Dear design office,

We make components and small drives for appliance brands. We now want to build a complete household product on our own assembly line: a robot vacuum and mop with a service dock. The dock charges the robot, empties its dust, refills its water, and washes and dries its mop. We plan 30,000 sets a year. Our line builds and tests drives and other units aside, so they should go into the robot as finished modules.

The robot must pass under furniture with 105 mm clear and be no more than 390 mm across, leaving soft bristles aside. It should weigh no more than 4.5 kg, because people carry it upstairs. It cleans hard floors and short carpet, and crosses door sills of 20 mm. We want 120 minutes of ordinary cleaning from a charge and a full battery again within 8 hours. On board it needs room for at least 250 ml of dust and 200 ml of water. It must not drive over a stair edge, and its drives must stop when somebody lifts it.

The dock stands against a kitchen or hallway wall. It may take 470 mm of width, 460 mm of height when closed, and 620 mm of depth including anything the robot stands on. It should hold a month's dust at 70 ml a day, at least 3 litres of usable clean water and 2.5 litres of waste. The mop must be dry within 6 hours of a wash, or it smells.

The dock runs on 230 V from our standard lead with an IEC 60320 C13 connector. It often shares a socket strip, so it may never draw more than 1,000 W. Household safety to IEC 60335-1 applies, and water will be spilt on the dock when it is filled.

The owner must be able to empty, clean or renew everything that wears or fills up, without tools.

Kind regards,
Product management

## Design

## What the home asks for

At its 4.5 kg limit the robot weighs 44 N, at most 22 N a drive wheel. The hardest steady driving is mopping on a surface that drags. With rolling resistance of 0.15 × 44 = 6.6 N and two pads pressed down with about 3.5 N each at a friction of 0.8, the wheels must push 12 N. A 20 mm sill sets the underside. In the dock, suction loads the walls and spilt water must stay away from the mains.

## Dry first, wet last

The order along the floor is side brushes, roller, pads. Pads in front would wet the dirt before it is picked up. The robot therefore leads with its caster end, and enters the dock the same way.

| Choice | Taken | Alternative | Why it loses |
|---|---|---|---|
| Mop | two spinning pads, 119 mm | dragged flat cloth | the dock would need a moving scrubber; pads scrub themselves on fixed ribs |
| Tanks | above the bay and its pumps | behind them | 122 mm more on a 556 mm depth is 678, over 620 |
| Washing | thin flow from a gutter | bath | water must stand above the pads' faces at 6.7 mm; for 3 mm of dip it would overtop the 8 mm rim |
| Wheel and mop drives | one shared gear train | a train for each | more tools for gears and cases; shared, one gear case is made 120,000 times a year |

The body is 350 across and 95 high. The pads stand about 4 mm proud of its circle at two corners.

## One train, four drives

Three spur stages, 12:42, 12:42 and 12:54, give 55:1.

- **Wheels.** They need 12 N × 34 mm / 2 = 0.20 N m each. The motor gives 8 mN m × 55 × 0.7 = 0.31 N m. At 85 rpm a 68 mm wheel runs at 0.30 m/s. The output gear turns in two sintered bushes 15 mm apart. The outer one carries 22 × 28.2 / 15 = 41 N on 12 × 3 mm, or 1.1 MPa.
- **Pads.** Friction takes 0.8 × 3.5 N × 42 mm = 0.12 N m, against 0.15 N m rated.
- **Pad lift.** A crank of 5.75 mm throw raises each pad 10 mm. Even 8 N on it asks for 0.046 N m of the gear motor's 0.1. It stops at dead centre, so the pad stays up without current.
- **Roller.** A 7:1 train gives 0.05 N m, or 2.5 N at the vane tips, and about four times that for a moment. What carpet asks is to be tested.

## Getting over a sill

The shell's lower edge is 22 mm up, so a 20 mm sill passes under it and meets a 45° rim on the belly. Skids then carry the edge past caster and roller. Each wheel hangs on a sprung arm with 20 mm of drop; a fixed wheel would leave the floor while the belly rides the edge.

Lifting a wheel over the corner takes 22 N × 31 mm = 0.68 N m, under the 0.9 N m peak. Grip is less certain: from rest, a smooth tyre would need a friction coefficient of 2.2. The tyre has grooves 1.6 mm deep to hook on the edge.

## Washing in an 8 mm ramp

A loose tray lies flush in the ramp, with a basin under each pad. Clean water wells up from the gutter, runs back over the floor and is drawn from a sump. At 0.2 l/min, a 30 s dose is 100 ml. A loose duct then leads warm air to the pads. Its 60 W can evaporate at most 60 / 2,400 J/g, or 90 g an hour.

Guides for wheels and caster leave 0.8 mm a side. At the pads that grows to 0.8 + 1.6 × 91/131 = 1.9 mm, and the basins allow 2.0. Tray and duct lie loose, with a few tenths of play of their own, so a pad's soft edge may still brush a basin's wall.

## Suction beside water and mains

The emptying fan pulls up to 15 kPa. On a chamber side of 244 × 188 mm that is 690 N, so each side is folded into three flutes 8 mm deep. The same suction pulls the hood onto its seal.

Inside the frame, a partition separates the open mains parts from the pumps and water hoses, and the frame's floor has drains. Leads climb through raised collars and dip before they go on. The heaters are off while the fan runs; together they would pass 1,000 W.

## Pieces and processes

At 30,000 sets moulding suits nearly every shaped piece, since bosses, ribs and bearings come in one shot. It asks for at least 0.6° of draft on most walls, and side cores for openings across the pull.

| Pieces | Material | Process |
|---|---|---|
| Shells, chassis, covers, lids of robot and dock | PC-ABS | injection moulded |
| Wheel housings and their saddles, gear cases and covers | PBT-GF30 | injection moulded |
| Roller frame and guard, wheels, caster fork | PA6-GF30 | injection moulded |
| Gears, crank, collar | acetal | injection moulded |
| Ramp, tray, ducts, bag chamber, robot tank | ABS | injection moulded |
| Bay frame, deck | ABS V0 | injection moulded |
| Windows, bin, dock tanks, clear housing | PC | injection moulded |
| Tyres, brushes, roller sleeves, dust spout | TPE | injection moulded |
| Straight tubes, emptying duct | ABS, PC | sawn from extrusion |
| Axles, mop spindles | stainless 303 | sawn hexagon bar; spindles tapped |
| Seals; flaps; pads and filters | foam; EPDM; felt | die cut flat |
| Dust bag | filter fleece | die cut, folded, sewn |
| Charging strips | phosphor bronze | stamped, nickel plated |
| Circuit boards | FR4 | etched, reflow soldered |

Bought: motors, both fans, laser scanner, cameras, battery, pumps, valves, heaters, power supply, bushes, pins and screws.

## Looms and hoses

Most of the robot's leads run in two layers under the top cover; those to the left dive under the emptying duct. Each wheel motor lies on its arm's pivot, so its lead hardly moves. Hoses are 2 × 3 mm in the robot. In the dock they are 4 × 6 for clean water and 6 × 8 for waste and air, so the two can't be swapped.

## Assembly and service

Gearboxes, roller drive, fan and tank are built and tested aside, and each wheel's gearbox gets its housing, spring and drop switch there. All are then lowered onto the chassis and screwed. Board, shells and top cover follow, then belly, battery, roller, brushes and pads from below. The owner lifts out bin, filter, tanks, bag and tray, peels off the pads, unclips the exhaust filter with its cover, and pulls off the roller guard to swing the roller out.

## Check against the brief

The hand latch that the battery's door needs isn't in the model that follows yet; it holds up the release.

| Target | Verdict |
|---|---|
| 105 high, 390 across | met: 95, and 354 over the pads |
| Robot 4.5 kg | to be tested: 4 kg budgeted of 11 kg for the dry set |
| 20 mm sills | to be tested: lifted pads clear only 10 mm and drag, as does the belly, which is no higher; while the roller guard, 3.5 mm up, crosses them, the robot rides up to 20 − 3.5 = 16.5 mm up, and the wheels' 20 mm of drop keeps them on the floor, 1.5 mm short of tripping the drop switches; whether they have the grip to climb, and then to drag the pads across, is open; if not, the tyres need deeper grooves |
| Hard floors, short carpet | to be tested: the pads can lift 10 mm over carpet |
| 120 minutes | to be tested: 5.2 Ah / 2 A = 156 min |
| Charge in 8 h | to be tested: 5.2 h at 1 A, plus the taper |
| 250 ml dust, 200 ml water | met: about 290, and 230 with the water tank full to its top; filled only to the middle of its level sensor, it holds barely 200, so the dock has to pump on for 5 s, or 17 ml, once that trips |
| Stair edges | to be tested: the leading sensors look only 16 mm ahead of the caster, 0.05 s at full speed; the controller must therefore cap the speed, still 0.3 m/s in the model, at 0.2 m/s, where 20 ms of reacting take 4 mm and braking at 3 m/s² takes 7, or 11 in all; the test must bear that out or lower the cap, and cleaning takes longer |
| Stops when lifted | to be tested: switches trip in the last 2 mm of wheel drop |
| Dock 470 × 460 × 620 | met: 422 × 415 × 556; about 608 deep with the lid open |
| Month's dust, 2.1 l | met: about 2.7 l |
| 3 l clean, 2.5 l waste | met: about 3.8 from the brim down to the "empty" sensor, and 3.1 up to the "full" one |
| Dry in 6 h | to be tested |
| 230 V, C13 lead, 1,000 W | met in steady running: C14 inlet, 850 W; to be tested at the start: switched straight on, the fan would draw perhaps six times its 3.5 A, or 21 A, where 1,000 W allow 4.3; a triac on the dock board therefore starts it at a tenth of the voltage, with 21 / 10 = 2.1 A, and raises that over 2 s; the surge left is to be measured |
| IEC 60335-1 | to be tested, also with water spilt on the dock as it is filled |
| Drives as finished modules | met: two saddles welded into each wheel housing hold its arm's pivot, which would otherwise drop out until the chassis closes the notches; drive, housing, spring and drop switch go in as one |
| No tools for the owner | missed: the battery's door has two screws; bin, bin filter, bag, tanks, pads, brushes and roller need none, nor does the dock's exhaust filter, which would be out of reach inside the screwed frame and so clips on outside the vent slots; the motor filter under the bag is glued in, and must be clipped in instead; for the door, a hand latch has to be worked out that bears the battery's 4 N, and jolts of many times that, along 159 mm, and doesn't stand out below the belly |
| 30,000 a year | not shown: the processes suit it, but 120,000 gear cases a year, and every other piece, must still be set against the cycle times of moulds and line |

My trade-offs:

- A strip 37 mm wide between the pads stays unmopped in one pass, so lanes must overlap.
- The dust spout's foam is pressed at most about 0.3 mm at one side, where the robot curves away. That is too little to rely on: the spout's end must be curved to match the robot before release. It needs a leak test.
- A flat lid on the dirty tank might yield from about 100 N on its handle; the full tank weighs about 42 N, and the lid should bear four times that, 168 N. A rib 10 mm high therefore runs from latch to latch beside each foot of the handle. At 168 N it bends under 42 N × 54 mm = 2.3 N m; on a section of about 60 mm³ that is 38 MPa, and PC yields at about 60. Lid and latches have yet to be proved with 168 N.
- Like plugs on the main board or on the dock board could be swapped, so each must be keyed in its own way. The dock's 230 V plugs need a pitch of 5 mm and its 24 V plugs one of 2.5 mm, so that no 230 V lead fits a 24 V socket. The plugs have yet to be drawn.
- The ramp's warp must be measured on the first shots.

design.py (build123d, millimetres) builds the pieces and their assembly, and ends with product, the parts list, where each made piece names the folder of its shop programs. Its other words: bodies: what moves as one, the first standing still; joins: how the copies of a body hold; joints: a tree, each at 0 in the pose drawn; stops: copies that meet at the end of a range; couples: gears, screws, belts and cables; followers: pushed along until they touch; springs: their two ends; cables: drawn only; order: each copy with the way it comes from, and how far; show: about six seconds of the product at work; bends: pressed aside as the other moves; limbs: a latch, tab or flap that bends as part of its piece; yearly: how many are made in a year; spec: the ratings, loads, sizes and flows of such a product; drives: what moves each axis; tools: tool points with their payload. Part 1 of 5:

FILE: design.py
"""Robot vacuum and mop with its service dock."""

import functools
import math

from build123d import *


DRAFT = 0.6  # least draft of a moulded face
PLAY = 0.2  # between mouldings
SIDES = (-1, 1)
PILOT, CLEAR, BOSS_D, HEAD_D = 2.3, 3.3, 6, 6.4  # thread-forming screw 2.9: its pilot, clearance hole, boss and counterbore
SMALL_PILOT, SMALL_CLEAR, SMALL_BOSS = 1.7, 2.5, 4.8  # thread-forming screw 2.2
ORIGIN = ((0, 0),)


# ---- Sketches and features that the pieces share

def polar(r, angle, x=0, y=0):
    return x + r * math.cos(math.radians(angle)), y + r * math.sin(math.radians(angle))


def slope(run, angle=DRAFT):
    return abs(run) * math.tan(math.radians(angle))


def both(*places):
    """Each place and its mirror image across x = 0."""
    return [(side * x, y) for x, y in places for side in SIDES]


def discs(d, places=ORIGIN, bore=0):
    with BuildSketch() as sketch:
        with Locations(*places):
            Circle(d / 2)
            if bore:
                Circle(bore / 2, mode=Mode.SUBTRACT)
    return sketch.sketch


def rect(x0, x1, y0, y1, r=0, wall=0):
    """A rectangle with corners of radius r; with a wall, only its rim."""
    with BuildSketch() as sketch:
        with Locations(((x0 + x1) / 2, (y0 + y1) / 2)):
            for inset, mode in ((0, Mode.ADD), (wall, Mode.SUBTRACT))[:1 + bool(wall)]:
                size = abs(x1 - x0) - 2 * inset, abs(y1 - y0) - 2 * inset
                RectangleRounded(*size, r - inset, mode=mode) if r > inset else Rectangle(*size, mode=mode)
    return sketch.sketch


def rects(w, h, places=ORIGIN, r=0, wall=0):
    with BuildSketch() as sketch:
        with Locations(*places):
            add(rect(-w / 2, w / 2, -h / 2, h / 2, r, wall))
    return sketch.sketch


def outline(*corners):
    """A polygon through (x, y) or (x, y, corner radius)."""
    with BuildSketch() as sketch:
        with BuildLine():
            Polyline(*(c[:2] for c in corners), close=True)
        make_face()
        for x, y, r in (c for c in corners if len(c) > 2 and c[2]):
            fillet(sketch.vertices().sort_by_distance((x, y, 0))[0], r)
    return sketch.sketch


def belt(*wheels, inset=0):
    """The outline of a taut belt round circles (x, y, radius), given anticlockwise."""
    wheels = [(x, y, r - inset) for x, y, r in wheels]
    pairs = list(zip(wheels, wheels[1:] + wheels[:1]))
    normals = [math.degrees(math.atan2(b[1] - a[1], b[0] - a[0]) - math.acos((a[2] - b[2]) / math.dist(a[:2], b[:2]))) for a, b in pairs]
    with BuildSketch() as sketch:
        with BuildLine():
            for (a, b), came, goes in zip(pairs, normals[-1:] + normals, normals):
                ThreePointArc(*(polar(a[2], came + (goes - came) % 360 * t, *a[:2]) for t in (0, 0.5, 1)))
                Line(polar(a[2], goes, *a[:2]), polar(b[2], goes, *b[:2]))
        make_face()
    return sketch.sketch


def prism(sketch, z0, z1, draft=DRAFT, on=Plane.XY):
    """The sketch extruded from z0 to z1 on a plane, narrowing by the draft."""
    way, solids = math.copysign(1, z1 - z0), []
    for face in sketch.faces():
        solid = Solid.extrude(face.moved(Location((0, 0, z0))), (0, 0, z1 - z0))
        if draft:
            walls = [f for f in solid.faces() if abs(f.normal_at().Z) < 0.5]
            solid = solid.draft(walls, Plane((0, 0, z0), z_dir=(0, 0, way)), draft)
        solids.append(on.from_local_coords(solid))
    return solids[0] if len(solids) == 1 else Compound(solids)


def pad(sketch, z0, z1, draft=DRAFT, on=Plane.XY):
    add(prism(sketch, z0, z1, draft, on))


def pocket(sketch, z0, z1, draft=DRAFT, on=Plane.XY):
    add(prism(sketch, z0, z1, draft, on), mode=Mode.SUBTRACT)


def holes(sketch, z0, z1, on=Plane.XY):
    pocket(sketch, z0, z1, 0, on)


def turned(*profile, arc=360, start=0):
    """A profile of (radius, z) revolved about z."""
    return Solid.revolve(Plane.XZ.rotated((0, 0, start)).from_local_coords(outline(*profile).face()), arc, Axis.Z)


def pilots(places, mouth, end, d=PILOT, on=Plane.XY):
    """Cored holes for thread-forming screws, with a lead-in."""
    way, taper = math.copysign(1, end - mouth), slope(end - mouth) / 2
    core = turned((0, mouth), (d / 2 + 0.3, mouth), (d / 2 + taper, mouth + way * 0.4), (d / 2 - taper, end), (0, end))
    add([on.from_local_coords(core.moved(Location(place))) for place in places], mode=Mode.SUBTRACT)


def bosses(places, z0, z1, d=BOSS_D, pilot=PILOT, sunk=0.0, on=Plane.XY):
    """Screw bosses from a wall at z0 to z1, cored down to the wall, or sunk into it."""
    way = math.copysign(1, z1 - z0)
    pad(discs(d + 2 * slope(z1 - z0 + way * 0.5), places), z0 - way * 0.5, z1, on=on)
    pilots(places, z1, z0 - way * sunk, pilot, on)


def posts(places, under, z1, d, bore, cap):
    """Tall posts that are cored from the far side of their floor, up to a cap."""
    pad(discs(d + 2 * slope(z1 - under - 1), places), under + 1, z1)
    pocket(discs(bore + 2 * slope(z1 - cap - under), places), under, z1 - cap)


def wedge(start, arc):
    """A sector about z with drafted sides."""
    return prism(outline((0, 0), polar(500, start), polar(500, start + arc)), 0, 100)


def hexagon(across):
    with BuildSketch() as sketch:
        RegularPolygon(across / 2, 6, major_radius=False)
    return sketch.sketch


def slot(width, a, b):
    return belt((*a, width / 2), (*b, width / 2))


def d_bore(d, flat):
    with BuildSketch() as sketch:
        Circle(d / 2)
        add(rect(-d, d, flat - d / 2, d), mode=Mode.SUBTRACT)
    return sketch.sketch


def facing(angle):
    """An upright plane through z: x runs across, y up, and the normal points out at that angle from the front."""
    return Plane.XZ.rotated((0, 0, angle))


def mirrored(piece, about=Plane.YZ):
    with BuildPart() as image:
        add(piece.mirror(about))
    return image.part


def gear_outline(teeth, shift, module=0.7, backlash=0.12):
    """Involute teeth of 20 degrees; the first points along +x."""
    pitch, pressure = module * teeth / 2, math.radians(20)
    base, tip, root = pitch * math.cos(pressure), pitch + module * (1 + shift), pitch - module * (1.25 - shift)
    involute = lambda r: math.tan(a := math.acos(min(base / r, 1))) - a
    half = lambda r: math.degrees((math.pi / 2 + 2 * shift * math.tan(pressure) - backlash / 2 / module) / teeth + involute(pitch) - involute(r))
    low, step = max(base, root), 360 / teeth
    radii = low, (2 * low + 3 * tip) / 5, tip
    tooth = [Edge.make_three_point_arc(*(polar(r, way * half(r)) for r in radii)) for way in SIDES]
    tooth += [Edge.make_line(polar(root, way * half(low)), polar(low, way * half(low))) for way in SIDES if low > root]
    tooth += [Edge.make_line(polar(tip, -half(tip)), polar(tip, half(tip))), Edge.make_line(polar(root, half(low)), polar(root, step - half(low)))]
    with BuildSketch() as sketch:
        with BuildLine():
            add([edge.rotate(Axis.Z, k * step) for k in range(teeth) for edge in tooth])
        make_face()
    return sketch.sketch


# ---- Robot, outside. Its heights count from the surface that it stands on.
# It cleans and docks caster first, toward +y, so that side brushes, roller and pads follow each other; it goes window first only to back off.

STAND = 8  # top of the ramp
RADIUS, HEIGHT = 175, 95
SKIRT, CREASE, RIM = 22, 29, 76  # lower edge, widest line and top of the white side
SKIRT_R = 173
SHELL_IN, RIM_IN, LEAN, RECESS = 171.8, 166, 1, 1.6  # inside of the wall and of the rim; lean of the wall; depth of the lens seats
# The robot cleans caster first: side brushes, then the roller, and the wet pads last.
BUMP = 2  # travel of the bumper and of the rear shell, which is a bumper too
POST_R, FRONT_POSTS, REAR_POSTS = 156, (38, 82), (98, 125)  # cover posts, in degrees from the front
TAB, TAB_T, SPIGOT_D = 66.8, 2, 5.6  # tabs by which both shells hang on the posts
BAND_W, BAND_TOP, BAND_LIP = 204, 60, 30
WINDOW_W, WINDOW_Z = 52, (32, 56)
SIDE_AT, SIDE_Y, SIDE_Z = 54, (-119, -85), (31, 62)
VENT_Y, VENT_PITCH, VENTS = (-42, -22), 5.5, 6
CATCH_W, CATCH_Z = 48, 68
TURRET_Y, TURRET_D, RING_TOP, CAP_UNDER, PILLAR_R = 88, 66, 83, 87, 29
COVER_UNDER, COVER_TOP, LID_R, LID_EDGE, CROWN = 71.5, 74, 163.5, 76.4, 2
MAGNETS = both((95, -10))
NAIL_W = 30  # notch by which the lid is lifted
DUCT_X, DUCT_W, DUCT_Z = -54, 34, (52.5, 70.5)  # emptying duct
DUCT_MITRE, DUCT_LAND, FLAP_SEAT = 19, 170.2, 172  # the flat inside the rear shell that it seals against, and the flap's seat outside
REFILL_X, REFILL_Y, REFILL_Z, REFILL_D = 66, 155, 60, 12
HOMING_Y, HOMING_Z, HOMING_SIZE = 171.6, 60, (24, 8, 2.4)  # receiver of the dock's beacon
EYES = {"camera": (180, 180, 8.6, 20), "edge": (110, 90, 6, 12)}  # sensors in the half that leads: angle from the front, that of their side core, width, height
EYE_SEAT, EYE_Z, EYE_DEPTH, GLASS_W, GLASS_LAP, GLASS_T = 173.4, 42.5, 2.8, 11, 1.5, 1  # each lies on a ledge by its cover glass
CONTACT_X, CONTACT_Z, CONTACT_W, CONTACT_H, CONTACT_Y, CONTACT_T, CONTACT_LEG = 16, 42, 18, 8, 173.2, 0.4, 5
PILLARS = [polar(PILLAR_R, a, 0, TURRET_Y) for a in (30, 150, 270)]


def around(r, angle):
    """The place at radius r, so many degrees from the front."""
    return polar(r, angle - 90)


def cover_posts(angles):
    return both(*(around(POST_R, a) for a in angles))


def skin(depth=0.0):
    """All that lies within the leaning side wall, that far under its face."""
    r = RADIUS - depth
    return turned((0, 0), (r + slope(CREASE, LEAN), 0), (r - slope(HEIGHT - CREASE, LEAN), HEIGHT), (0, HEIGHT))


def patch(sketch, angle, depth, reach=2 * RADIUS):
    """The room over a patch of the side wall, from that depth outward."""
    return prism(sketch, RADIUS / 2, reach, 0, facing(angle)).cut(skin(depth))


def band_outline(inset=0.0):
    x, top = BAND_W / 2 - inset, BAND_TOP - inset
    return outline((-x, SKIRT - (not inset)), (x, SKIRT - (not inset)), (x, top, 3), (-x, top, 3))


def side_outline(side, inset=0.0):
    return rect(side * (SIDE_Y[0] + inset), side * (SIDE_Y[1] - inset), SIDE_Z[0] + inset, SIDE_Z[1] - inset, 2)


def window_outline(inset=0.0):
    return rect(inset - WINDOW_W / 2, WINDOW_W / 2 - inset, WINDOW_Z[0] + inset, WINDOW_Z[1] - inset, 3)


def tab_room(angle, z0, z1):
    return turned((POST_R - 8, z0), (RIM_IN, z0), (RIM_IN, z1), (POST_R - 8, z1), arc=6, start=angle - 93)


def half_shell(y0, y1, angles):
    top_r = RADIUS - slope(RIM - CREASE, LEAN)
    with BuildPart() as shell:
        add(turned((SHELL_IN, SKIRT), (SKIRT_R, SKIRT), (RADIUS, CREASE), (top_r, RIM, 3), (RIM_IN, RIM), (RIM_IN, RIM - 2.2), (SHELL_IN - slope(RIM - SKIRT), RIM - 2.6)))
        add(prism(rect(-2 * RADIUS, 2 * RADIUS, y0, y1), 0, HEIGHT, 0), mode=Mode.INTERSECT)
        for angle in (side * a for a in angles for side in SIDES):
            add(turned((POST_R - 8, TAB), (RIM_IN + 1.5, TAB), (RIM_IN + 2.2, RIM - 1), (RIM_IN + 0.1, RIM - 1), (RIM_IN - 0.6, TAB + TAB_T), (POST_R - 8, TAB + TAB_T), arc=6, start=angle - 93))
    return shell.part


def bumper_openings():
    """What the side cores form, each with its way out."""
    through = lambda sketch, angle, start=RADIUS - 14: prism(sketch, start, 2 * RADIUS, 0, facing(angle))
    front = [patch(band_outline(), 0, RECESS).fuse(through(window_outline(3), 0)), patch(slot(7, (3.5 - CATCH_W / 2, CATCH_Z), (CATCH_W / 2 - 3.5, CATCH_Z)), 0, 0.6).fuse(
        patch(rects(26, 5, [(0, CATCH_Z - 0.5)]), 0, 1.3), through(rects(9, 2, [(0, CATCH_Z + 2)]), 0))]
    rooms = [(room, "-Y") for room in front]
    for side, out in zip(SIDES, ("-X", "+X")):
        seam = patch(rect(side * (SIDE_Y[1] - 1), side * (VENT_Y[0] - 3), SIDE_Z[0] + 3, SIDE_Z[0] + 4), side * 90, 0.4)  # from the pane to the vents
        rooms.append((patch(side_outline(side), side * 90, RECESS).fuse(through(side_outline(side, 3.5), side * 90, 120), seam), out))
        slots = [(side * sum(VENT_Y) / 2, SIDE_Z[0] + 2 + k * VENT_PITCH) for k in range(VENTS)]
        rooms.append((through(rects(VENT_Y[1] - VENT_Y[0], 2.4, slots, 1), side * 90), out))
    return rooms


def tab_slots(angles, outward):
    """The slots by which a shell slides on its posts."""
    for x, y in cover_posts(angles):
        holes(slot(SPIGOT_D + 2 * PLAY, (x, y + outward * PLAY), (x, y + outward * (BUMP - PLAY))), TAB - 1, TAB + TAB_T + 1)


def make_bumper():
    with BuildPart() as bumper:
        add(half_shell(-2 * RADIUS, -BUMP - 0.4, FRONT_POSTS))
        tab_slots(FRONT_POSTS, -1)
        for room, _ in bumper_openings():
            add(room, mode=Mode.SUBTRACT)
    return bumper.part


def port_outline(grow=0.0):
    return rect(DUCT_X - DUCT_W / 2 + 3 - grow, DUCT_X + DUCT_W / 2 - 3 + grow, DUCT_Z[0] + 2.5 - grow, DUCT_Z[1] - 2.5 + grow, 2 + grow)


def flap_outline(grow=0.0, middle=(DUCT_X, sum(DUCT_Z) / 2), stretch=1.0):
    """It laps the port by 1.5, and by 3 along its upper edge."""
    half_w, half_h = (DUCT_W / 2 - 1.5 + grow) * stretch, (DUCT_Z[1] - DUCT_Z[0]) / 2 - 1 + grow
    return rect(middle[0] - half_w, middle[0] + half_w, middle[1] - half_h, middle[1] + half_h + 1.5, 2 + grow)


def port_plane(r, z=sum(DUCT_Z) / 2):
    """A plane across the emptying port, r from the robot's axis, that faces outward."""
    out = Vector(*polar(1, 90 + DUCT_MITRE))
    return Plane((DUCT_X, (r - DUCT_X * out.X) / out.Y, z), (-out.Y, out.X, 0), out)


def eye_plane(name):
    """The ledge that a sensor's cover glass lies on; it faces outward."""
    angle = EYES[name][0]
    return Plane((*around(EYE_SEAT, angle), EYE_Z), facing(angle).x_dir, facing(angle).z_dir)


def eye_seat(name):
    angle, pull, width, height = EYES[name]
    cos, sin = polar(1, angle - pull)
    through = lambda w, h, r, depth: prism(rects(w * cos + depth * sin + 2 * PLAY, h + 2 * PLAY, [((r + depth / 2) * sin, EYE_Z)], 1), 150, 2 * RADIUS, 0, facing(pull))
    recess = through(GLASS_W, height + 2 * GLASS_LAP, EYE_SEAT, GLASS_T) & prism(rects(2 * RADIUS, HEIGHT), 0, 2 * RADIUS, 0, eye_plane(name))
    return through(width, height, EYE_SEAT - EYE_DEPTH, EYE_DEPTH).fuse(recess)


def rear_openings():
    """Emptying port with its flap's seat, refill hole, and the seats of the homing receiver, the charging strips and the leading sensors, each with its way out."""
    through = lambda sketch: prism(sketch, -145, -2 * RADIUS, 0, Plane.XZ)
    seat = through(flap_outline(PLAY)) & prism(rects(RADIUS, 2 * HEIGHT), 0, 2 * RADIUS, 0, port_plane(FLAP_SEAT))
    rooms = [through(port_outline()).fuse(seat), through(discs(REFILL_D + 1, [(REFILL_X, REFILL_Z)])), through(rects(HOMING_SIZE[0] + 0.1, HOMING_SIZE[1] + 0.1, [(0, HOMING_Z)], 1))]
    for x in (side * CONTACT_X for side in SIDES):
        legs = rects(3 * CONTACT_T, CONTACT_H + 0.1, [(x + side * (CONTACT_W - 3 * CONTACT_T) / 2, CONTACT_Z) for side in SIDES])
        seat = prism(rects(CONTACT_W, CONTACT_H + 0.1, [(x, CONTACT_Z)]), -CONTACT_Y, -2 * RADIUS, 0, Plane.XZ)
        rooms.append(seat.fuse(prism(legs, -164, -CONTACT_Y - 1, 0, Plane.XZ)))
    return [(room, "+Y") for room in (*rooms, eye_seat("camera"))] + [(eye_seat("edge"), "+X")]


def make_rear_shell():
    with BuildPart() as shell:
        add(half_shell(0, 2 * RADIUS, REAR_POSTS))
        low, high = DUCT_Z[0] - 2, RIM - 1.5
        lean = slope(high - low) / 2
        land = outline((DUCT_LAND + lean, low), (SHELL_IN + 0.2, low - 5), (SHELL_IN + 0.2, high), (DUCT_LAND - lean, high))
        pad(land, -22, 22, 0, Plane.YZ.rotated((0, 0, DUCT_MITRE)))
        tab_slots(REAR_POSTS, 1)
        add([room for room, _ in rear_openings()], mode=Mode.SUBTRACT)
    return shell.part


def lens(sketch, angle=0):
    """A curved pane that fills its seat in the side wall."""
    return patch(sketch, angle, RECESS) & skin()


def make_front_band():
    panel = lambda x0, x1: rect(x0, x1, BAND_LIP + 1.5, BAND_TOP - 1.5, 2, 0.7)
    with BuildPart() as band:
        add(lens(band_outline(PLAY)))
        holes(window_outline(), 0, 2 * RADIUS, facing(0))
        for seam in (rect(-BAND_W, BAND_W, BAND_LIP - 0.8, BAND_LIP), panel(39, 68), panel(-39, -68)):
            add(patch(seam, 0, 0.4), mode=Mode.SUBTRACT)
        add(patch(discs(3, both(*((34, z) for z in (35, 44, 53)))), 0, 0.5), mode=Mode.SUBTRACT)  # lenses of the infrared lamps
    return band.part


def make_camera_window():
    with BuildPart() as window:
        add(lens(window_outline(PLAY)))
        add(patch(rect(2 - WINDOW_W / 2, WINDOW_W / 2 - 2, WINDOW_Z[0] + 1.5, WINDOW_Z[1] - 5, 1.5), 0, 0.4), mode=Mode.SUBTRACT)
        add(patch(discs(2, [(10 * k, WINDOW_Z[1] - 2.6) for k in range(-2, 3)]), 0, 0.4), mode=Mode.SUBTRACT)
        add(patch(discs(2, both((10, WINDOW_Z[0] + 5), (19, WINDOW_Z[0] + 5))), 0, 0.6), mode=Mode.SUBTRACT)
    return window.part


def make_side_window():
    with BuildPart() as window:
        add(lens(side_outline(1, PLAY), 90))
    return window.part


def make_speaker_grille():
    pitch = (SIDE_Z[1] - SIDE_Z[0]) / 4
    with BuildPart() as grille:
        add(lens(side_outline(-1, PLAY), -90))
        holes(rects(SIDE_Y[1] - SIDE_Y[0] - 5, 1.2, [(-sum(SIDE_Y) / 2, SIDE_Z[0] + k * pitch) for k in (1, 2, 3)]), 0, 2 * RADIUS, facing(-90))
    return grille.part


def make_top_lid():
    turret, top = Location((0, TURRET_Y)), LID_EDGE + CROWN
    with BuildPart() as lid:
        add(turned((0, top), (0.3 * LID_R, top, 1500), (LID_R, LID_EDGE, 0.8), (LID_R, COVER_TOP), (LID_R - 2, COVER_TOP), (LID_R - 2, LID_EDGE - 2.2), (0.3 * LID_R, top - 3), (0, top - 3)))
        add(prism(discs(9, MAGNETS), COVER_TOP, LID_EDGE, 0))
        holes(discs(6.05, MAGNETS), COVER_TOP, COVER_TOP + 2)
        add(prism(discs(TURRET_D + 22, [(0, TURRET_Y)]), COVER_TOP + 0.6, LID_EDGE + 0.2, 0))
        add(turned((0, 0), (TURRET_D / 2 + 1.7, 0), (TURRET_D / 2 + 1.7, LID_EDGE - 0.2), (TURRET_D / 2 + 5, LID_EDGE - 0.2), (TURRET_D / 2 + 13, LID_EDGE + 2.6), (0, LID_EDGE + 2.6)).moved(turret), mode=Mode.SUBTRACT)  # dish round the turret
        holes(rect(-49, 49, -RADIUS, -LID_R + 12, 8), LID_EDGE - 0.6, HEIGHT)  # finger step
        holes(rect(-NAIL_W / 2, NAIL_W / 2, -RADIUS, 3 - LID_R), COVER_TOP, HEIGHT)  # a fingertip gets under the edge here
    return lid.part


def make_turret_ring():
    places = [(x, y - TURRET_Y) for x, y in PILLARS]
    r, top = TURRET_D / 2, RING_TOP - COVER_TOP
    with BuildPart() as ring:
        add(turned((r - 1.6, 0), (r, 0), (r - 0.4, top - 2.2), (r - 1.6, top), (25.5, top), (25.5, top - 1.6), (r - 2.6, top - 1.6), (r - 1.9, top - 2.8)))
        pad(discs(5.6, places), top - 1, 0)
        pocket(discs(SMALL_CLEAR + 0.2, places), top, 0)
    return ring.part


def make_turret_cap():
    places = [(x, y - TURRET_Y) for x, y in PILLARS]
    r, top = TURRET_D / 2 + 0.5, HEIGHT - CAP_UNDER
    with BuildPart() as cap:
        add(turned((r - 1.8, 0), (r, 0), (r - 0.3, top - 0.8, 4), (12, top), (0, top), (0, top - 1.8), (12, top - 1.8), (r - 2.1, top - 2.6, 2.2)))
        bosses(places, top - 2.8, RING_TOP - CAP_UNDER, 4.4, SMALL_PILOT)
    return cap.part


# ---- Gears and gearboxes. Wheels and mops share one case and one train of 55:1.

MODULE, SHIFT = 0.7, 0.3
PINION_T, CLUSTER_T, OUTPUT_T, ROLLER_PINION_T, ROLLER_GEAR_T = 12, 42, 54, 18, 36
PINION_W, CLUSTER_W, PIN_D = 5, 3.5, 2
HEX, HUB_D = 7, 12  # stem across flats; journal
BUSH_D, BUSH_L, FLANGE_D, FLANGE_T = 15, 3, 18, 0.8
BUSH_SEAT = BUSH_D - 0.08  # each bush is pressed in from inside, and its gear keeps it there
OUTPUT_Z = 2.4, 7  # faces of the last gear's teeth
CASE_WALL, CASE_H, BOX_H = 1.8, 16.2, 18


def centres(a, b):
    return MODULE * (a + b) / 2


SECOND_X = centres(OUTPUT_T, PINION_T)
FIRST_X = SECOND_X + centres(CLUSTER_T, PINION_T)
MOTOR_X = FIRST_X + centres(CLUSTER_T, PINION_T)
CLUSTERS = (FIRST_X, 6.6), (SECOND_X, 2.4)  # place and height of each cluster gear
CASE_SCREWS = [(x, side * y) for x, y in ((25, 18.3), (52.5, 15.2)) for side in SIDES]
MOTOR_D, MOTOR_BOSS, MOTOR_HOLES = 24.4, 6.4, 8.5
WHEEL_MOTOR_L, MOP_MOTOR_L, ROLLER_MOTOR_D, ROLLER_MOTOR_L = 30.8, 25, 27.7, 37.8
TRUNNION_D = 8


def case_outline(inset=0.0):
    return belt((0, 0, 22.6), (52.5, -13, 5), (MOTOR_X, 0, 14), (52.5, 13, 5), inset=inset)


def make_pinion(teeth=PINION_T, shaft=2):
    with BuildPart() as pinion:
        pad(gear_outline(teeth, SHIFT).rotate(Axis.Z, 180 / teeth), 0, PINION_W, 0)
        add(turned((0, 0), (shaft / 2 - 0.04, 0), (shaft / 2 - 0.04, PINION_W - 0.3), (shaft / 2 + 0.3, PINION_W), (0, PINION_W)), mode=Mode.SUBTRACT)
        if teeth > PINION_T:
            pocket(discs(8.4, bore=5), 0, PINION_W - 2, 2)
    return pinion.part


def make_roller_pinion():
    return make_pinion(ROLLER_PINION_T, 2.3)


def make_cluster_gear():
    top = PINION_W + CLUSTER_W
    with BuildPart() as gear:
        pad(gear_outline(PINION_T, SHIFT).rotate(Axis.Z, 180 / PINION_T), 0, PINION_W, 0)
        pad(gear_outline(CLUSTER_T, -SHIFT), PINION_W, top, 0)
        pocket(discs(23, bore=5.6), top, top - 1.6, 3)
        holes(discs(PIN_D + 0.15), 0, top)
    return gear.part


def output_gear(bore):
    low, high, r = BUSH_L + 0.15, BOX_H - BUSH_L - 0.15, HUB_D / 2 - 0.08
    with BuildPart() as gear:
        pad(gear_outline(OUTPUT_T, -SHIFT), *OUTPUT_Z, 0)
        pocket(discs(31), OUTPUT_Z[0], low, 3)
        pocket(discs(31, bore=14), OUTPUT_Z[1], low + 2, 3)
        add(turned((0, 0), (r - 0.4, 0), (r, 0.4), (r, low), (7.1, low), (6.95, high), (r, high), (r, BOX_H - 0.4), (r - 0.4, BOX_H), (0, BOX_H)))
        holes(hexagon(bore), 0, BOX_H)
        for mouth, waist in ((0, BOX_H / 3), (BOX_H, 2 * BOX_H / 3)):  # both mouths lead in
            pocket(hexagon(bore + 0.05 + 2 * slope(BOX_H / 3)), mouth, waist)
    return gear.part


def make_wheel_gear():
    """The hexagon carries the torque; gear, axle and wheel lie between the walls of their housing."""
    return output_gear(HEX - 0.08)


def make_mop_gear():
    return output_gear(HEX + 0.15)


def make_gear_case():
    with BuildPart() as case:
        pad(case_outline(-slope(CASE_H)), 0, CASE_H)
        pocket(case_outline(CASE_WALL - 0.2), CASE_H, CASE_WALL)
        pad(discs(FLANGE_D + 1), 1, BUSH_L - FLANGE_T, 0)
        holes(discs(BUSH_SEAT), 0, BUSH_L)
        for x, z in CLUSTERS:
            pad(discs(5, [(x, 0)]), 1, z - 0.15)
            holes(discs(PIN_D - 0.03, [(x, 0)]), 0, z)
        pad(discs(SMALL_BOSS, CASE_SCREWS), 1, CASE_H)
        pilots(CASE_SCREWS, CASE_H, CASE_H / 2 + 0.6, SMALL_PILOT)
        pilots(CASE_SCREWS, 0, CASE_H / 2 - 0.6, SMALL_PILOT)
        add(turned((0, 0), (TRUNNION_D / 2, 0), (TRUNNION_D / 2, -2.1), (TRUNNION_D / 2 - 0.4, -2.5), (0, -2.5)).moved(Location((MOTOR_X, 0))))  # pivot of a wheel arm, pilot of a mop drive
        pocket(discs(4.4, [(MOTOR_X, 0)]), CASE_WALL, -0.8, 3)
    return case.part


def gear_cover():
    with BuildPart() as cover:
        pad(case_outline(), CASE_H, BOX_H, 0)
        add(prism(case_outline(CASE_WALL), CASE_H, CASE_H - 0.8, 0).cut(prism(case_outline(CASE_WALL + 1.2), 0, BOX_H, 0), prism(discs(8, CASE_SCREWS), 0, BOX_H, 0),
                                                                    prism(rect(SECOND_X, 2 * MOTOR_X, -30, 30), 0, BOX_H, 0)))  # locating lip
        pad(discs(FLANGE_D + 1), CASE_H, BOX_H - BUSH_L + FLANGE_T, 0)
        holes(discs(BUSH_SEAT), 0, BOX_H)
        for x, z in CLUSTERS:
            pad(discs(5, [(x, 0)]), CASE_H, z + PINION_W + CLUSTER_W + 0.15)
            holes(discs(PIN_D + 0.05, [(x, 0)]), 0, BOX_H)
        pocket(discs(2.7, [(SECOND_X, 0)]), BOX_H, BOX_H - 4, 2)
        holes(discs(MOTOR_BOSS + 0.1, [(MOTOR_X, 0)]), 0, BOX_H)
        holes(discs(CLEAR, [(MOTOR_X, side * MOTOR_HOLES) for side in SIDES]), 0, BOX_H)
        holes(discs(SMALL_CLEAR, CASE_SCREWS), 0, BOX_H)
    return cover.part


# ---- Drive wheels

TRACK, WHEEL_D, WHEEL_W, WHEEL_RIM = 250, 68, 18, 58
ARM_X, ARM_RISE, DROP = 95.3, 7.5, 20  # inner face of the swinging gear case; its slope, and its swing in degrees
AXLE_Z = WHEEL_D / 2
PIVOT_Y, PIVOT_Z = polar(MOTOR_X, ARM_RISE, 0, AXLE_Z)
HORN, HORN_D = (MOTOR_X + 3.1, 25), 4
HORN_Y, HORN_Z = polar(HORN[1], ARM_RISE + 90, *polar(HORN[0], ARM_RISE, 0, AXLE_Z))
HOOD_X, HOOD_Y, HOOD_TOP, HOOD_WALL, ARCH_X = (92.5, 137.5), (-37.5, 80), 61, 1.8, 113.2
HOOD_SCREWS = (105, -39.9), (139.9, 8), (118, 82.4)
SPRING_X, ANCHOR_Y, ANCHOR_D, SPRING_D, SPRING_WIRE = 104, -28, 5.6, 7.5, 1
ANCHOR_TOP = HORN_Z + 1
SPRING_L = HORN_Y - ANCHOR_Y - (HORN_D + ANCHOR_D) / 2
SWITCH_PEGS = (-3.25, 0), (3.25, 0)
LEVER_HINGE, LEVER_L, LEVER_LIFT, LEVER_SWING = (-5.4, 5.3), 10.8, 15, 10
HORN_DROPPED = polar(HORN[1], ARM_RISE + DROP + 90, *polar(HORN[0] - MOTOR_X, ARM_RISE + DROP, PIVOT_Y, PIVOT_Z))
DROP_SWITCH = 117.2, HORN_DROPPED[0] - 4 - LEVER_HINGE[1] - polar(LEVER_L, LEVER_LIFT - LEVER_SWING)[1] - PLAY  # the horn trips it in the last 2 of the wheel's 20 of drop
PLATE_UNDER, PLATE = 22.5, 25.5  # the chassis plate
SADDLE_Z = PLATE + 2  # so far the chassis reaches up into the housings' notches, under the saddles
AXLE_L = 33


def make_right_arm_cover():
    with BuildPart() as cover:
        add(gear_cover())
        pad(belt((MOTOR_X + 1, 9, 4), (*HORN, 4)).cut(discs(MOTOR_D + 1, [(MOTOR_X, 0)])), CASE_H, BOX_H + 1.2, 0)
        pad(discs(HORN_D + 0.2, [HORN]), CASE_H, 5)  # the spring hooks on here
        pad(discs(MOTOR_D + 5.2, [(MOTOR_X, 0)], MOTOR_D), CASE_H, BOX_H, 0)
        pad(discs(MOTOR_D + 4.2, [(MOTOR_X, 0)], MOTOR_D + 0.2), BOX_H, HOOD_X[1] - HOOD_WALL - 0.6 - ARM_X, 1)  # sleeve that spaces the arm in its housing
    return cover.part


def make_left_arm_cover():
    return mirrored(make_right_arm_cover(), Plane.XZ)


def make_wheel():
    r, half = WHEEL_RIM / 2, WHEEL_W / 2
    with BuildPart() as wheel:
        add(turned((0, -half - 2.4), (5.4, -half - 2.4), (5.7, half - 2), (r - 2.3, half - 2), (r - 2, -half), (r - 0.2, -half), (r, half), (0, half)))
        for angle in range(0, 360, 60):
            pad(rect(5, r - 1.5, -0.7, 0.7).rotate(Axis.Z, angle), half - 1, -2)
            pad(rect(r - 1, r + 1, -1.5, 1.5).rotate(Axis.Z, angle), half, -half)  # keys in the tyre
        holes(hexagon(HEX - 0.08), -half - 3, AXLE_L + ARM_X - TRACK / 2)
        pocket(hexagon(HEX + 0.2), -half - 2.4, -3)
        pocket(discs(7), half, AXLE_L + ARM_X - TRACK / 2 + 1.8, 3)
    return wheel.part


def make_tyre(blocks=18):
    r, half = WHEEL_RIM / 2 - 0.7, WHEEL_W / 2
    with BuildPart() as tyre:
        add(turned((r, -half), (AXLE_Z - 1, -half), (AXLE_Z, 1 - half), (AXLE_Z, half - 1), (AXLE_Z - 1, half), (r, half)))
        for side in SIDES:
            with BuildSketch() as grooves:
                with PolarLocations(AXLE_Z, blocks, start_angle=side * 90 / blocks):
                    Rectangle(3.2, 3.4)
            extrude(amount=side * half, mode=Mode.SUBTRACT)
        with BuildSketch() as keyways:
            with PolarLocations(r, 6):
                Rectangle(3.4, 3)
        extrude(amount=half, both=True, mode=Mode.SUBTRACT)
    return tyre.part


def make_axle():
    with BuildPart() as axle:
        pad(hexagon(HEX), 0, AXLE_L, 0)
    return axle.part


def hood_body(inset=0.0):
    (x0, x1), (y0, y1) = HOOD_X, HOOD_Y
    arch = prism(rect(ARCH_X + inset, x1 - inset, y0 + inset, -y0, 4 - inset), PLATE, HEIGHT) & prism(discs(2 * (AXLE_Z + 3.3 - inset), [(0, AXLE_Z)]), 0, RADIUS, 0, Plane.YZ)
    return prism(rect(x0 + inset, x1 - inset, y0 + inset, y1 - inset, 4 - inset), PLATE, HOOD_TOP - inset).fuse(arch)


def hood_notch(side):
    """The upper half of the pivot's bearing in the inner (-1) or the outer wall."""
    d, x = (TRUNNION_D, HOOD_X[0]) if side < 0 else (MOTOR_D, HOOD_X[1])
    return prism(slot(d + PLAY, (PIVOT_Y, PIVOT_Z), (PIVOT_Y, PLATE - 4)), x - side * 3, x + side * 40, 0, Plane.YZ)


def make_right_wheel_housing():
    with BuildPart() as hood:
        add(hood_body())
        add(hood_body(HOOD_WALL), mode=Mode.SUBTRACT)
        add([hood_notch(side) for side in SIDES], mode=Mode.SUBTRACT)
        holes(rect(SPRING_X - 5, ARCH_X + 2, PIVOT_Y - 11.35, HORN_Y + 5.5, 1), HOOD_TOP - 3, HOOD_TOP)  # its front edge stops the drop
        pad(rect(SPRING_X - 6, SPRING_X + 6, -1, 1), HOOD_TOP - 1, AXLE_Z + 22.75)  # the arm bears here under the robot's weight
        pad(discs(BOSS_D, HOOD_SCREWS), PLATE, PLATE + 10)
        pilots(HOOD_SCREWS, PLATE, PLATE + 8.5)
        bosses([(SPRING_X, ANCHOR_Y)], HOOD_TOP, ANCHOR_TOP, ANCHOR_D, sunk=0.8)  # a washer keeps the spring's hook on
        pad(discs(1.9, [(DROP_SWITCH[0] + x, DROP_SWITCH[1]) for x, _ in SWITCH_PEGS]), HOOD_TOP, HOOD_TOP + 3, 0)
    return hood.part


def make_left_wheel_housing():
    return mirrored(make_right_wheel_housing())


def pivot_saddle(d):
    """The lower half of a pivot's bearing; welded into the housing's notch, it keeps the arm in."""
    half, high = (d + PLAY) / 2, PIVOT_Z - SADDLE_Z
    with BuildPart() as saddle:
        pad(rect(-half, half, 0, high - 0.35 * d), -HOOD_WALL / 2, HOOD_WALL / 2, 0, Plane.YZ)
        holes(discs(d + PLAY, [(0, high)]), -HOOD_WALL, HOOD_WALL, Plane.YZ)
    return saddle.part


def make_inner_saddle():
    return pivot_saddle(TRUNNION_D)


def make_outer_saddle():
    return pivot_saddle(MOTOR_D)


def coil(d, wire, length):
    with BuildPart() as spring:
        pad(discs(d, bore=d - 2 * wire), 0, length, 0)
    return spring.part


def make_suspension_spring():
    return coil(SPRING_D, SPRING_WIRE, SPRING_L)


# ---- Mops

MOP_X, MOP_Y, PAD_D, PAD_T, DISC_D, DISC_HUB = 78, -91, 119, 8, 102, 33
MOP_SLANT = 25  # the drive lies at this angle to x
LIFT, SAG = 10, 1.5  # the pad rises so far off the floor, and follows it so far down
THROW = (LIFT + SAG) / 2
TAKE_UP = math.degrees(math.acos(1 - SAG / THROW))  # from the crank's stop until it meets the collar
SOCKET_FLOOR, SOCKET_TOP = 6, 10
CRANK_Z, CRANK_X, CRANK_PIN, LIFT_WALL = 26.3, 11, 3, (19.9, 21.3)  # over the drive's foot
COLLAR_Z, COLLAR_GRIP = PLATE + CRANK_Z - THROW + SAG + CRANK_PIN / 2 - slope(LIFT_WALL[1] - CRANK_X + 1), 2.5
SPINDLE_L, TAPPED, DRILLED = round(COLLAR_Z + COLLAR_GRIP - SOCKET_FLOOR, 2), 8, 10
MOP_SPRING_D, MOP_WIRE, HOOK_T = 10, 0.6, 1
N20_HOLES, N20_BOSS, N20_SHAFT, N20_FLAT, N20_WALL = ((-4.5, 0), (4.5, 0)), 4, 3, 2.5, 1.4  # N20 gear motor, and the wall that it is screwed to


def lift_wall_holes():
    places = [(x, CRANK_Z) for x, _ in N20_HOLES]
    return prism(discs(1.8, places), -60, LIFT_WALL[1] + 0.5, 0, Plane.YZ).fuse(prism(discs(N20_BOSS + 0.2, [(0, CRANK_Z)]), -60, LIFT_WALL[1] + 0.5, 0, Plane.YZ))


def make_mop_cover():
    with BuildPart() as cover:
        add(gear_cover())
        pad(rect(LIFT_WALL[0] - slope(CRANK_Z - BOX_H), LIFT_WALL[1] + slope(CRANK_Z - BOX_H), -8, 8), BOX_H, CRANK_Z + 5)
        for side in SIDES:
            pad(rect(LIFT_WALL[0] + 0.5, LIFT_WALL[1] + 9, side * 6.2, side * 7.8), BOX_H, CRANK_Z)
        pad(rect(CRANK_X - 0.2, CRANK_X + 3, 2, 6), BOX_H, BOX_H + 4)  # the motor's current tells when the crank meets this stop, and its encoder counts the half turn from here
        add(lift_wall_holes(), mode=Mode.SUBTRACT)
    return cover.part


def make_lift_crank():
    with BuildPart() as crank:
        pad(slot(4, (0, 0), (0, -THROW)), 0, -2.5, 0)
        pad(discs(6.4), 0, -2.5, 0)
        pad(discs(5.4), -2.5, -8.3)
        pad(discs(CRANK_PIN, [(0, -THROW)]), 0, 5.5, 0)
        holes(d_bore(N20_SHAFT - 0.08, N20_FLAT - 0.08), -9, 0)
    return crank.part


def make_mop_spindle():
    with BuildPart() as spindle:
        pad(hexagon(HEX), 0, SPINDLE_L, 0)
        hole = turned((0, 0), (1.5, 0), (1.5, TAPPED), (1.25, TAPPED), (1.25, DRILLED), (0, DRILLED + 0.75))  # M3
        add([hole, hole.mirror(Plane.XY.offset(SPINDLE_L / 2))], mode=Mode.SUBTRACT)
    return spindle.part


def make_lift_collar():
    with BuildPart() as collar:
        add(turned((0, 0), (10, 0), (10, 2), (5.7, 2), (5.5, COLLAR_GRIP + 1.5), (0, COLLAR_GRIP + 1.5)))
        holes(hexagon(HEX + 0.2), 0, COLLAR_GRIP)
        holes(discs(CLEAR), 0, COLLAR_GRIP + 1.5)
    return collar.part


def make_mop_disc():
    r, hub, rim = DISC_D / 2, DISC_HUB / 2, PAD_T + 4
    with BuildPart() as disc:
        add(turned((0, SOCKET_FLOOR - 1.6), (hub - 0.2, SOCKET_FLOOR - 1.6), (hub, PAD_T), (r, PAD_T), (r, PAD_T + 1.6), (hub, PAD_T + 2), (hub - 0.4, rim),
                   (hub - 1.8, rim), (hub - 2, SOCKET_FLOOR), (5.9, SOCKET_FLOOR), (5.8, SOCKET_TOP), (0, SOCKET_TOP)))
        pad(discs(72.6, bore=70), PAD_T + 1, rim, 2)  # keeps the water that drips on the disc until it has run through the holes
        holes(hexagon(HEX + 0.2), SOCKET_FLOOR, SOCKET_TOP)
        holes(discs(CLEAR), 0, SOCKET_TOP)
        with BuildSketch() as drip_holes:
            with PolarLocations(hub + 12, 8):
                Circle(3)
        extrude(amount=2 * PAD_T, mode=Mode.SUBTRACT)
    return disc.part


STITCHES = 72


def pad_corners():
    """The pad's edge, drawn in at each stitch."""
    step = 360 / STITCHES
    return [polar(PAD_D / 2 - dip, (k + part) * step) for k in range(STITCHES) for part, dip in ((0, 0.7), (0.25, 0), (0.75, 0))]


def make_mop_pad():
    with BuildPart() as cloth:
        pad(outline(*pad_corners()), 0, PAD_T, 0)
        holes(discs(DISC_HUB + 1), 0, PAD_T)
    return cloth.part


def make_hook_ring():
    """Self-adhesive hook tape on the disc; its hooks stand in the pad's back."""
    return gasket(lambda grow: discs(DISC_D - 32 + 2 * grow), 15, HOOK_T)


def make_mop_spring():
    return coil(MOP_SPRING_D, MOP_WIRE, PLATE - SOCKET_TOP)


# ---- Main roller on its floating frame

ROLLER_Y, ROLLER_Z, ROLLER_D, ROLLER_X, SLEEVE_L, TUBE_D = 22, 19.5, 39.6, -3.5, 75, 16  # the vanes' tips bend on the floor
SLEEVE_BORE = TUBE_D - 0.5  # stretched over the tube
TROUGH_X, TROUGH_RIM, TROUGH_R, GUARD_T = (-84.8, 76.3), 5.3, 22, 1.8
THROAT_W, THROAT_Y, THROAT_Z = 64, -4.2, (29, 44)
TRAIN_RISE, FLOAT = 18, 4
VANES, TWIST = 4, 50
FIRST_VANE = 180 / VANES - TWIST / 2
IDLER_AT = centres(ROLLER_GEAR_T, PINION_T)
ROLLER_MOTOR_AT = IDLER_AT + centres(CLUSTER_T, ROLLER_PINION_T)
ROD_Y, ROD_Z = polar(ROLLER_MOTOR_AT, TRAIN_RISE, ROLLER_Y, ROLLER_Z)
ROD_D, ROD_X, FINS = 3, (-66, 14), (-54, 2)
CATCH_X, CATCH_OUT, LEDGE_TOP, LATCH_W, LATCH_T = (-70, 60), 24.3, 15.5, 6, 1.1  # the guard snaps on four ledges, and is pulled off by hand
GUARD_LATCHES = [(x, ROLLER_Y + side * CATCH_OUT) for x in CATCH_X for side in SIDES]
SOCKET_HEX, SOCKET_THROAT, ROLLER_TILT = 7.2, 2, 13  # the drive socket flares, so that the roller swings out by its idler end
LUGS = (-8, 24.5), (8, 24.5)
TRAIN_H, TRAIN_COVER = 11.2, 12.8


def on_train(x, y=0):
    return polar(y, TRAIN_RISE + 90, *polar(x, TRAIN_RISE))


TRAIN_SCREWS = on_train(-16.3), on_train(30, -15.5), on_train(30, 15.5)


def trough_body(inset=0.0):
    r, lean = TROUGH_R - inset, slope(ROLLER_Z + TROUGH_R - TROUGH_RIM)
    section = outline((ROLLER_Y - r - lean, TROUGH_RIM), (ROLLER_Y + r + lean, TROUGH_RIM), (ROLLER_Y + r, ROLLER_Z + r, r - 0.5), (ROLLER_Y - r, ROLLER_Z + r, r - 0.5))
    body = prism(section, *TROUGH_X, 0, Plane.YZ)
    if inset:
        body = body & prism(rect(TROUGH_X[0] + inset - 0.3, TROUGH_X[1] - inset + 0.3, -20, 70), TROUGH_RIM, 50)
    throat = prism(rect(inset - THROAT_W / 2, THROAT_W / 2 - inset, THROAT_Y - 0.3 + inset, ROLLER_Y - inset, 3 - inset), TROUGH_RIM, THROAT_Z[1] + 2.4 - inset)
    return body.fuse(throat)


def trough_openings():
    """What the side cores form, each with its way out."""
    (left, right), axis = TROUGH_X, (ROLLER_Y, ROLLER_Z)
    beyond = lambda x0, x1: prism(rect(-10, 66, 0, 55), x0, x1, 0, Plane.YZ)
    seat = lambda d, x0, x1: prism(slot(d, axis, (ROLLER_Y, TROUGH_RIM)), x0, x1, 0, Plane.YZ)
    lugs = prism(discs(SMALL_PILOT, [(ROLLER_Y + y, ROLLER_Z + z) for y, z in LUGS]), right + 1, right - 6.5, 0, Plane.YZ)
    rod = prism(discs(ROD_D + PLAY, [(ROD_Y, ROD_Z)]), left - 1, FINS[1] + 4, 0, Plane.YZ)
    throat = prism(rect(4 - THROAT_W / 2, THROAT_W / 2 - 4, *THROAT_Z, 2), -THROAT_Y - 3, 60, 0, Plane.XZ)
    return [(beyond(left, left - 60).fuse(seat(10.05, left - 1, left + 3), rod), "-X"), (beyond(right, right + 60).fuse(seat(BUSH_D + 0.4, right + 1, right - 3), lugs), "+X"), (throat, "-Y")]


def make_roller_frame():
    with BuildPart() as frame:
        add(trough_body())
        for x in FINS:
            pad(rect(x - 1.6, x + 1.6, ROLLER_Y + 15, ROD_Y + 4.5), TROUGH_RIM, ROD_Z + 4.5)
        for y, z in LUGS:
            pad(rects(9, 4.4, [(TROUGH_X[1] - 3.5, ROLLER_Y + y)]), ROLLER_Z + 15, ROLLER_Z + z + 2.4)
        pad(rects(LATCH_W + 2, 3, [(x, ROLLER_Y + side * (CATCH_OUT - 1.5)) for x in CATCH_X for side in SIDES]), TROUGH_RIM, LEDGE_TOP)
        add(trough_body(1.8), mode=Mode.SUBTRACT)
        add([room for room, _ in trough_openings()], mode=Mode.SUBTRACT)
    return frame.part


def latch_windows(top):
    """The steel that forms the guard's barbs comes up through these."""
    return prism(rects(LATCH_W + 1, 2.6, [(x, ROLLER_Y + side * (CATCH_OUT - 1)) for x in CATCH_X for side in SIDES]), TROUGH_RIM - GUARD_T, top)


def make_roller_guard():
    (left, right), under = TROUGH_X, TROUGH_RIM - GUARD_T
    with BuildPart() as guard:
        pad(rect(left, right - 0.3, ROLLER_Y - 31, ROLLER_Y + 27.5, 3), under, TROUGH_RIM, 0)
        chamfer(guard.edges().group_by(Axis.Z)[0], 1)  # rides over edges
        holes(rect(left + 4.5, right - 4.5, ROLLER_Y - 15, ROLLER_Y + 15, 2), under, TROUGH_RIM)
        add(latch_windows(TROUGH_RIM), mode=Mode.SUBTRACT)
        inner = [(0.3 - slope(z - under), z) for z in (TROUGH_RIM, LEDGE_TOP - 0.2)]
        latch = *inner, (-0.7, LEDGE_TOP + 0.65), (-0.7, LEDGE_TOP + 1), (0.3, LEDGE_TOP + 3), (LATCH_T + 0.1, LEDGE_TOP + 3), (LATCH_T + 0.45, TROUGH_RIM)
        for side in SIDES:
            arm = prism(outline(*((ROLLER_Y + side * (CATCH_OUT + out), z) for out, z in latch)), left, right, 0, Plane.YZ)
            add([arm & prism(rects(LATCH_W, 80, [(x, ROLLER_Y)]), TROUGH_RIM, ROLLER_Z) for x in CATCH_X])
            pad(rects(1.4, 4, [(x, ROLLER_Y + side * 17) for x in (left + 2.4, right - 2.4)]), TROUGH_RIM, TROUGH_RIM + 1.5, 0)  # locate it between the frame's ends
        pad(rect(left, left + 1.7, ROLLER_Y - 4.85, ROLLER_Y + 4.85), TROUGH_RIM, ROLLER_Z - 3)  # carries the idler bush
        holes(discs(10, [(ROLLER_Y, ROLLER_Z)]), left, left + 3, Plane.YZ)
        pad(rect(right - 1.9, right - 0.3, ROLLER_Y - 7.5, ROLLER_Y + 7.5), TROUGH_RIM, ROLLER_Z - 8)
    return guard.part


def train_outline(inset=0.0):
    gear, idler, motor = (0, 0, 15.8), (*on_train(IDLER_AT), 17.9), (*on_train(ROLLER_MOTOR_AT), 13.5)
    front, low, high = ((*place, 3) for place in TRAIN_SCREWS)
    return belt(front, gear, idler, low, motor, high, idler, gear, inset=inset)


def make_roller_gear_case():
    rest = PLATE - ROLLER_Z
    with BuildPart() as case:
        pad(train_outline(-slope(TRAIN_H)), 0, TRAIN_H)
        pad(outline((-32, rest), (-8, rest), (13, 10), (13, 27.5, 3), (-13, 27.5, 6), (-32, rest + 5, 3)), 0, CASE_WALL, 0)  # its nose rests on the chassis
        pocket(train_outline(CASE_WALL - 0.2), TRAIN_H, CASE_WALL)
        bosses(TRAIN_SCREWS, CASE_WALL, TRAIN_H, SMALL_BOSS - 0.2, SMALL_PILOT)
        pad(discs(5, [on_train(IDLER_AT)]), 1, 2.1, 0)
        holes(discs(PIN_D - 0.03, [on_train(IDLER_AT)]), 0, 3)
        holes(discs(BUSH_SEAT), 0, CASE_WALL)
        holes(discs(10.1, [on_train(ROLLER_MOTOR_AT)]), 0, CASE_WALL)
        holes(discs(2.8, [on_train(ROLLER_MOTOR_AT, side * 8) for side in SIDES]), 0, CASE_WALL)
        holes(discs(SMALL_CLEAR, LUGS), 0, CASE_WALL)
    return case.part

def make_roller_gear_cover():
    with BuildPart() as cover:
        pad(train_outline(), TRAIN_H, TRAIN_COVER, 0)
        pad(discs(5, [on_train(IDLER_AT)]), TRAIN_H, TRAIN_H - 0.3, 0)
        pad(discs(2.4), TRAIN_H, 6.9)  # thrust pin of the drive gear
        holes(discs(PIN_D + 0.05, [on_train(IDLER_AT)]), 0, TRAIN_COVER)
        holes(discs(5, [on_train(ROLLER_MOTOR_AT)]), 0, TRAIN_COVER)
        holes(discs(SMALL_CLEAR, TRAIN_SCREWS), 0, TRAIN_COVER)
    return cover.part


def make_roller_gear():
    with BuildPart() as gear:
        pad(gear_outline(ROLLER_GEAR_T, -SHIFT), 2.75, 6.75, 0)
        pad(discs(HUB_D - 0.16), 2.75, -0.4, 0)
        pocket(discs(19, bore=11), 6.75, 4.9, 3)
        holes(hexagon(SOCKET_HEX), -2, 5.2)
        pocket(hexagon(SOCKET_HEX + 2 * slope(SOCKET_THROAT + 0.4, ROLLER_TILT + 1)), -0.4, SOCKET_THROAT, ROLLER_TILT + 1)
    return gear.part


def make_roller_tube():
    with BuildPart() as tube:
        pad(discs(TUBE_D, bore=TUBE_D - 4), -SLEEVE_L, SLEEVE_L, 0)
    return tube.part


def roller_end(flange_r, flange_t):
    """A plug for the tube, with a flange that keeps hair off the bearing."""
    r = TUBE_D / 2 - 2.03
    add(turned((r - 1.8, 0), (r - 1.7, -8), (r - 0.1, -8), (r, 0), (flange_r, 0), (flange_r, flange_t), (0, flange_t), (0, 0)))


def make_roller_drive_end():
    with BuildPart() as end:
        roller_end(9, 2)
        pad(hexagon(HEX - 0.2), 2, 8.4, 0)
        pad(hexagon(HEX - 0.2), 8.4, 9, ROLLER_TILT + 1)
        pad(discs(2.4), 9, 9.8, 20)  # bears on the socket's floor
        pocket(discs(2.6), 0, 7)
    return end.part


def make_roller_idler_end():
    with BuildPart() as end:
        roller_end(12, 2.5)
        pad(discs(5.9), 2, 9.6, 0)
        pocket(discs(2.6), 0, 8)
    return end.part


def sleeve_section():
    with BuildSketch() as section:
        Circle(TUBE_D / 2 + 1.8)
        with PolarLocations(ROLLER_D / 4, VANES):
            Rectangle(ROLLER_D / 2 - 0.1, 1.8)
    return section.sketch


def make_right_roller_sleeve():
    with BuildPart() as sleeve:
        add(Solid.extrude_linear_with_rotation(sleeve_section().face().rotate(Axis.Z, FIRST_VANE), (0, 0, 0), (0, 0, SLEEVE_L), TWIST))
        holes(discs(SLEEVE_BORE), 0, SLEEVE_L)
    return sleeve.part


def make_left_roller_sleeve():
    return mirrored(make_right_roller_sleeve(), Plane.XY)


def make_pivot_rod():
    with BuildPart() as rod:
        pad(discs(ROD_D), 0, ROD_X[1] - ROD_X[0], 0)
    return rod.part


# ---- Side brushes and caster

BRUSHES, BRUSH_R, BRUSH_SEAT = both((104, 103)), 75, 17
BRUSH_HUB, BRUSH_KNEE, BRUSH_TOP = 6.5, 60, 13.5  # the hub runs higher than the skids; the arms droop from it, and bear on the floor beyond their knee
CASTER_Y, CASTER_D, CASTER_W, TRAIL, STEM_D, STEM_TOP = 137, 19, 11, 6, 6, 31.5


def brush_droop(rise=0.0):
    """The arms' underside (0) or top (1), as (radius, z)."""
    return [(9, BRUSH_HUB + 1.9 * rise), (BRUSH_KNEE, 1.3 * rise - 0.3), (BRUSH_R + 2, 1.3 * rise - 0.3)]


def make_side_brush():
    droop = turned((5, BRUSH_HUB), *brush_droop(), *brush_droop(1)[::-1], (5, BRUSH_HUB + 1.9))
    with BuildSketch() as arm:
        add(rect(7, 28, -2.4, 2.4))
        for fan in (-8, 0, 8):  # bristles
            add(outline((0, -0.8), (BRUSH_R - 26, -0.55), (BRUSH_R - 26, 0.55), (0, 0.8)).rotate(Axis.Z, fan).moved(Location((26, fan / 5.6))))
    with BuildPart() as brush:
        add(turned((0, BRUSH_HUB), (9, BRUSH_HUB), (9, BRUSH_HUB + 1.9), (4.2, BRUSH_HUB + 2.9), (3.6, BRUSH_TOP), (0, BRUSH_TOP)))
        for angle in (0, 120, 240):
            add(prism(arm.sketch.rotate(Axis.Z, angle), -1, BRUSH_TOP, 0) & droop)
        holes(d_bore(N20_SHAFT - 0.25, N20_FLAT - 0.25), 0, BRUSH_TOP)
    return brush.part


def caster_pin_room():
    return prism(discs(2.97, [(-TRAIL, CASTER_D / 2)]), -12, 40, 0, Plane.YZ)


def make_caster_fork():
    top, inner = PLATE_UNDER - 0.1, CASTER_W / 2 + 0.4
    with BuildPart() as fork:
        pad(discs(30), top - 2.4, top, 0)
        for side in SIDES:
            add(prism(rect(side * (inner - 0.1), side * (inner + 2.3), -14, 8), top - 2.4, 0) & prism(outline((-TRAIL - 4.5, 5.5, 3), (-TRAIL + 4.5, 5.5, 3), (6, top), (-12, top)), -20, 20, 0, Plane.YZ))
        bosses(ORIGIN, top, STEM_TOP + PLAY, STEM_D - 0.3, sunk=1)
        add(caster_pin_room(), mode=Mode.SUBTRACT)
    return fork.part


def make_caster_wheel():
    r, half = CASTER_D / 2, CASTER_W / 2
    with BuildPart() as wheel:
        add(turned((1.6, -half), (3.2, -half), (3.4, -1), (r - 2.6, -1), (r - 2.4, -half), (r - 1, -half), (r, 0, 12), (r - 1, half), (r - 2.4, half), (r - 2.6, 1), (3.4, 1), (3.2, half), (1.6, half)))
    return wheel.part


# ---- Robot, inside

CHASSIS_R, CHASSIS_RIM, BELLY, BELLY_T, BELLY_FLAT, SKID = 169, 29, 10, 2.5, 157, 4.5
PACK_L, PACK_W, PACK_Y = 135, 38, 95  # eight 18650 cells
BELLY_SCREWS, BELLY_SEAT = both((50, -17), (147, 0), (82, 124)), 12.7
DOOR_X, DOOR_T, DOOR_SCREWS = (-69, 90), 2, [(-22, PACK_Y - 24), (35, PACK_Y + 24)]
BIN_W, BIN_Y, BIN_TOP, BIN_WALL = 148, (-65, -6), 72, 1.6
BARBS, BARB_W, BARB_Z = (-22, 22), 14, BIN_TOP - 2
FILTER_W, FILTER_Z, FILTER_T = 90, (30, 66), 10
SEAL_T, SEAL_GAP, PORT_FLAP_T = 3, 2.2, 1.5  # the foam is squeezed by 27%
DUCT_SEAL_T, DUCT_GAP = 7, 5.2  # squeezed by a quarter, and by half at a bump
FAN_Y, FAN_D, PLENUM_TOP, FAN_Z = -113, 62, 37.8, 40
FAN_SCREWS = both((35, FAN_Y))
TANK_R, TANK_Y, TANK_W, TANK_STEP, TANK_TOP, TANK_WALL = 166, 117.5, 184, DUCT_X + DUCT_W / 2 + 1.5, 71, 1.7
TANK_SCREWS, TANK_OUTLET, TANK_VENT = both((97, 122)), (-84, 126), (0, 140)
PUMP, PUMP_D, PUMP_H, PUMP_BARBS = (-56, -130), 20, 28, ((-5, 0), (5, -3), (5, 3))  # its inlet, and an outlet for each pad; hoses of 2 x 3
CARPET, CARPET_D = (-8, 64), 12  # between the brushes' sweeps, 95 ahead of the pads
BOARD_X, BOARD_Y, BOARD_Z, PCB_T = (-34, 84), (24, 114), 55, 1.6
BOARD_POSTS = (-26, 50), (26, 50), (78, 82), (78, 108)
SCANNER_Z, SCANNER_EARS = 62, [polar(36, a, 0, TURRET_Y) for a in (40, 140, 220, 320)]
CLIFF_SIZE, CLIFF_SCREW, CLIFF_EYES = (24, 11), -8, ((-2.2, 0), (3.4, 0))  # a lensed lamp and a lensed receiver, each in its own tube
CLIFF_Z, LOW_CLIFF_Z = 29.5, 17.4  # two stand on the plate at the window end; four hang under it, ahead of the wheels and of the caster
CLIFFS = (158, -10, 0), (158, 10, 0), (153, -106, 0), (153, 106, 180), (153, -164, 180), (153, 164, 0)  # radius, angle from the front, turn
CLIFF_LEADS = both((142, 76), (87, 110))
BUMPER_SPRING_AT, BUMPER_SPRING_D, BUMPER_SPRING_L, BUMPER_WIRE = (18, 130), 6, 16, 0.4
BUMPER_SWITCH_AT, BUMPER_SWITCH_R = (27, 136), 163.4
SENSORS = {"camera": (0, 160, 18, 9), "wall": (SIDE_AT, 163.5, 20, 5), "speaker": (-SIDE_AT, 163.5, 28, 5)}  # angle, radius, width, depth
ROD_SCREWS = [(x + side * 6.5, ROD_Y + 4.6) for x, side in zip(FINS, SIDES)]
LEAD_HOLE, SOCKET_SIZE = (87, 93), (12, 14, 9)  # the battery plugs in under this hole
DRIPS = both((MOP_X - 20, MOP_Y - 20.5))
POWER_KEY, POWER_KEY_H = (78, 73), 17  # under the top lid
INLET_SILL, INLET_FLAP_Z, FLAP_T = 32.5, (30.5, 46, 50), 0.5  # the flap's lower edge, root and upper edge


def radial(r, angle, z=0.0):
    """A frame at radius r, so many degrees from the front, whose y points outward."""
    return Location((*around(r, angle), z), angle + 180)


def cliff_frame(r, angle, turn):
    return radial(r, angle) * Rot(0, 0, turn)
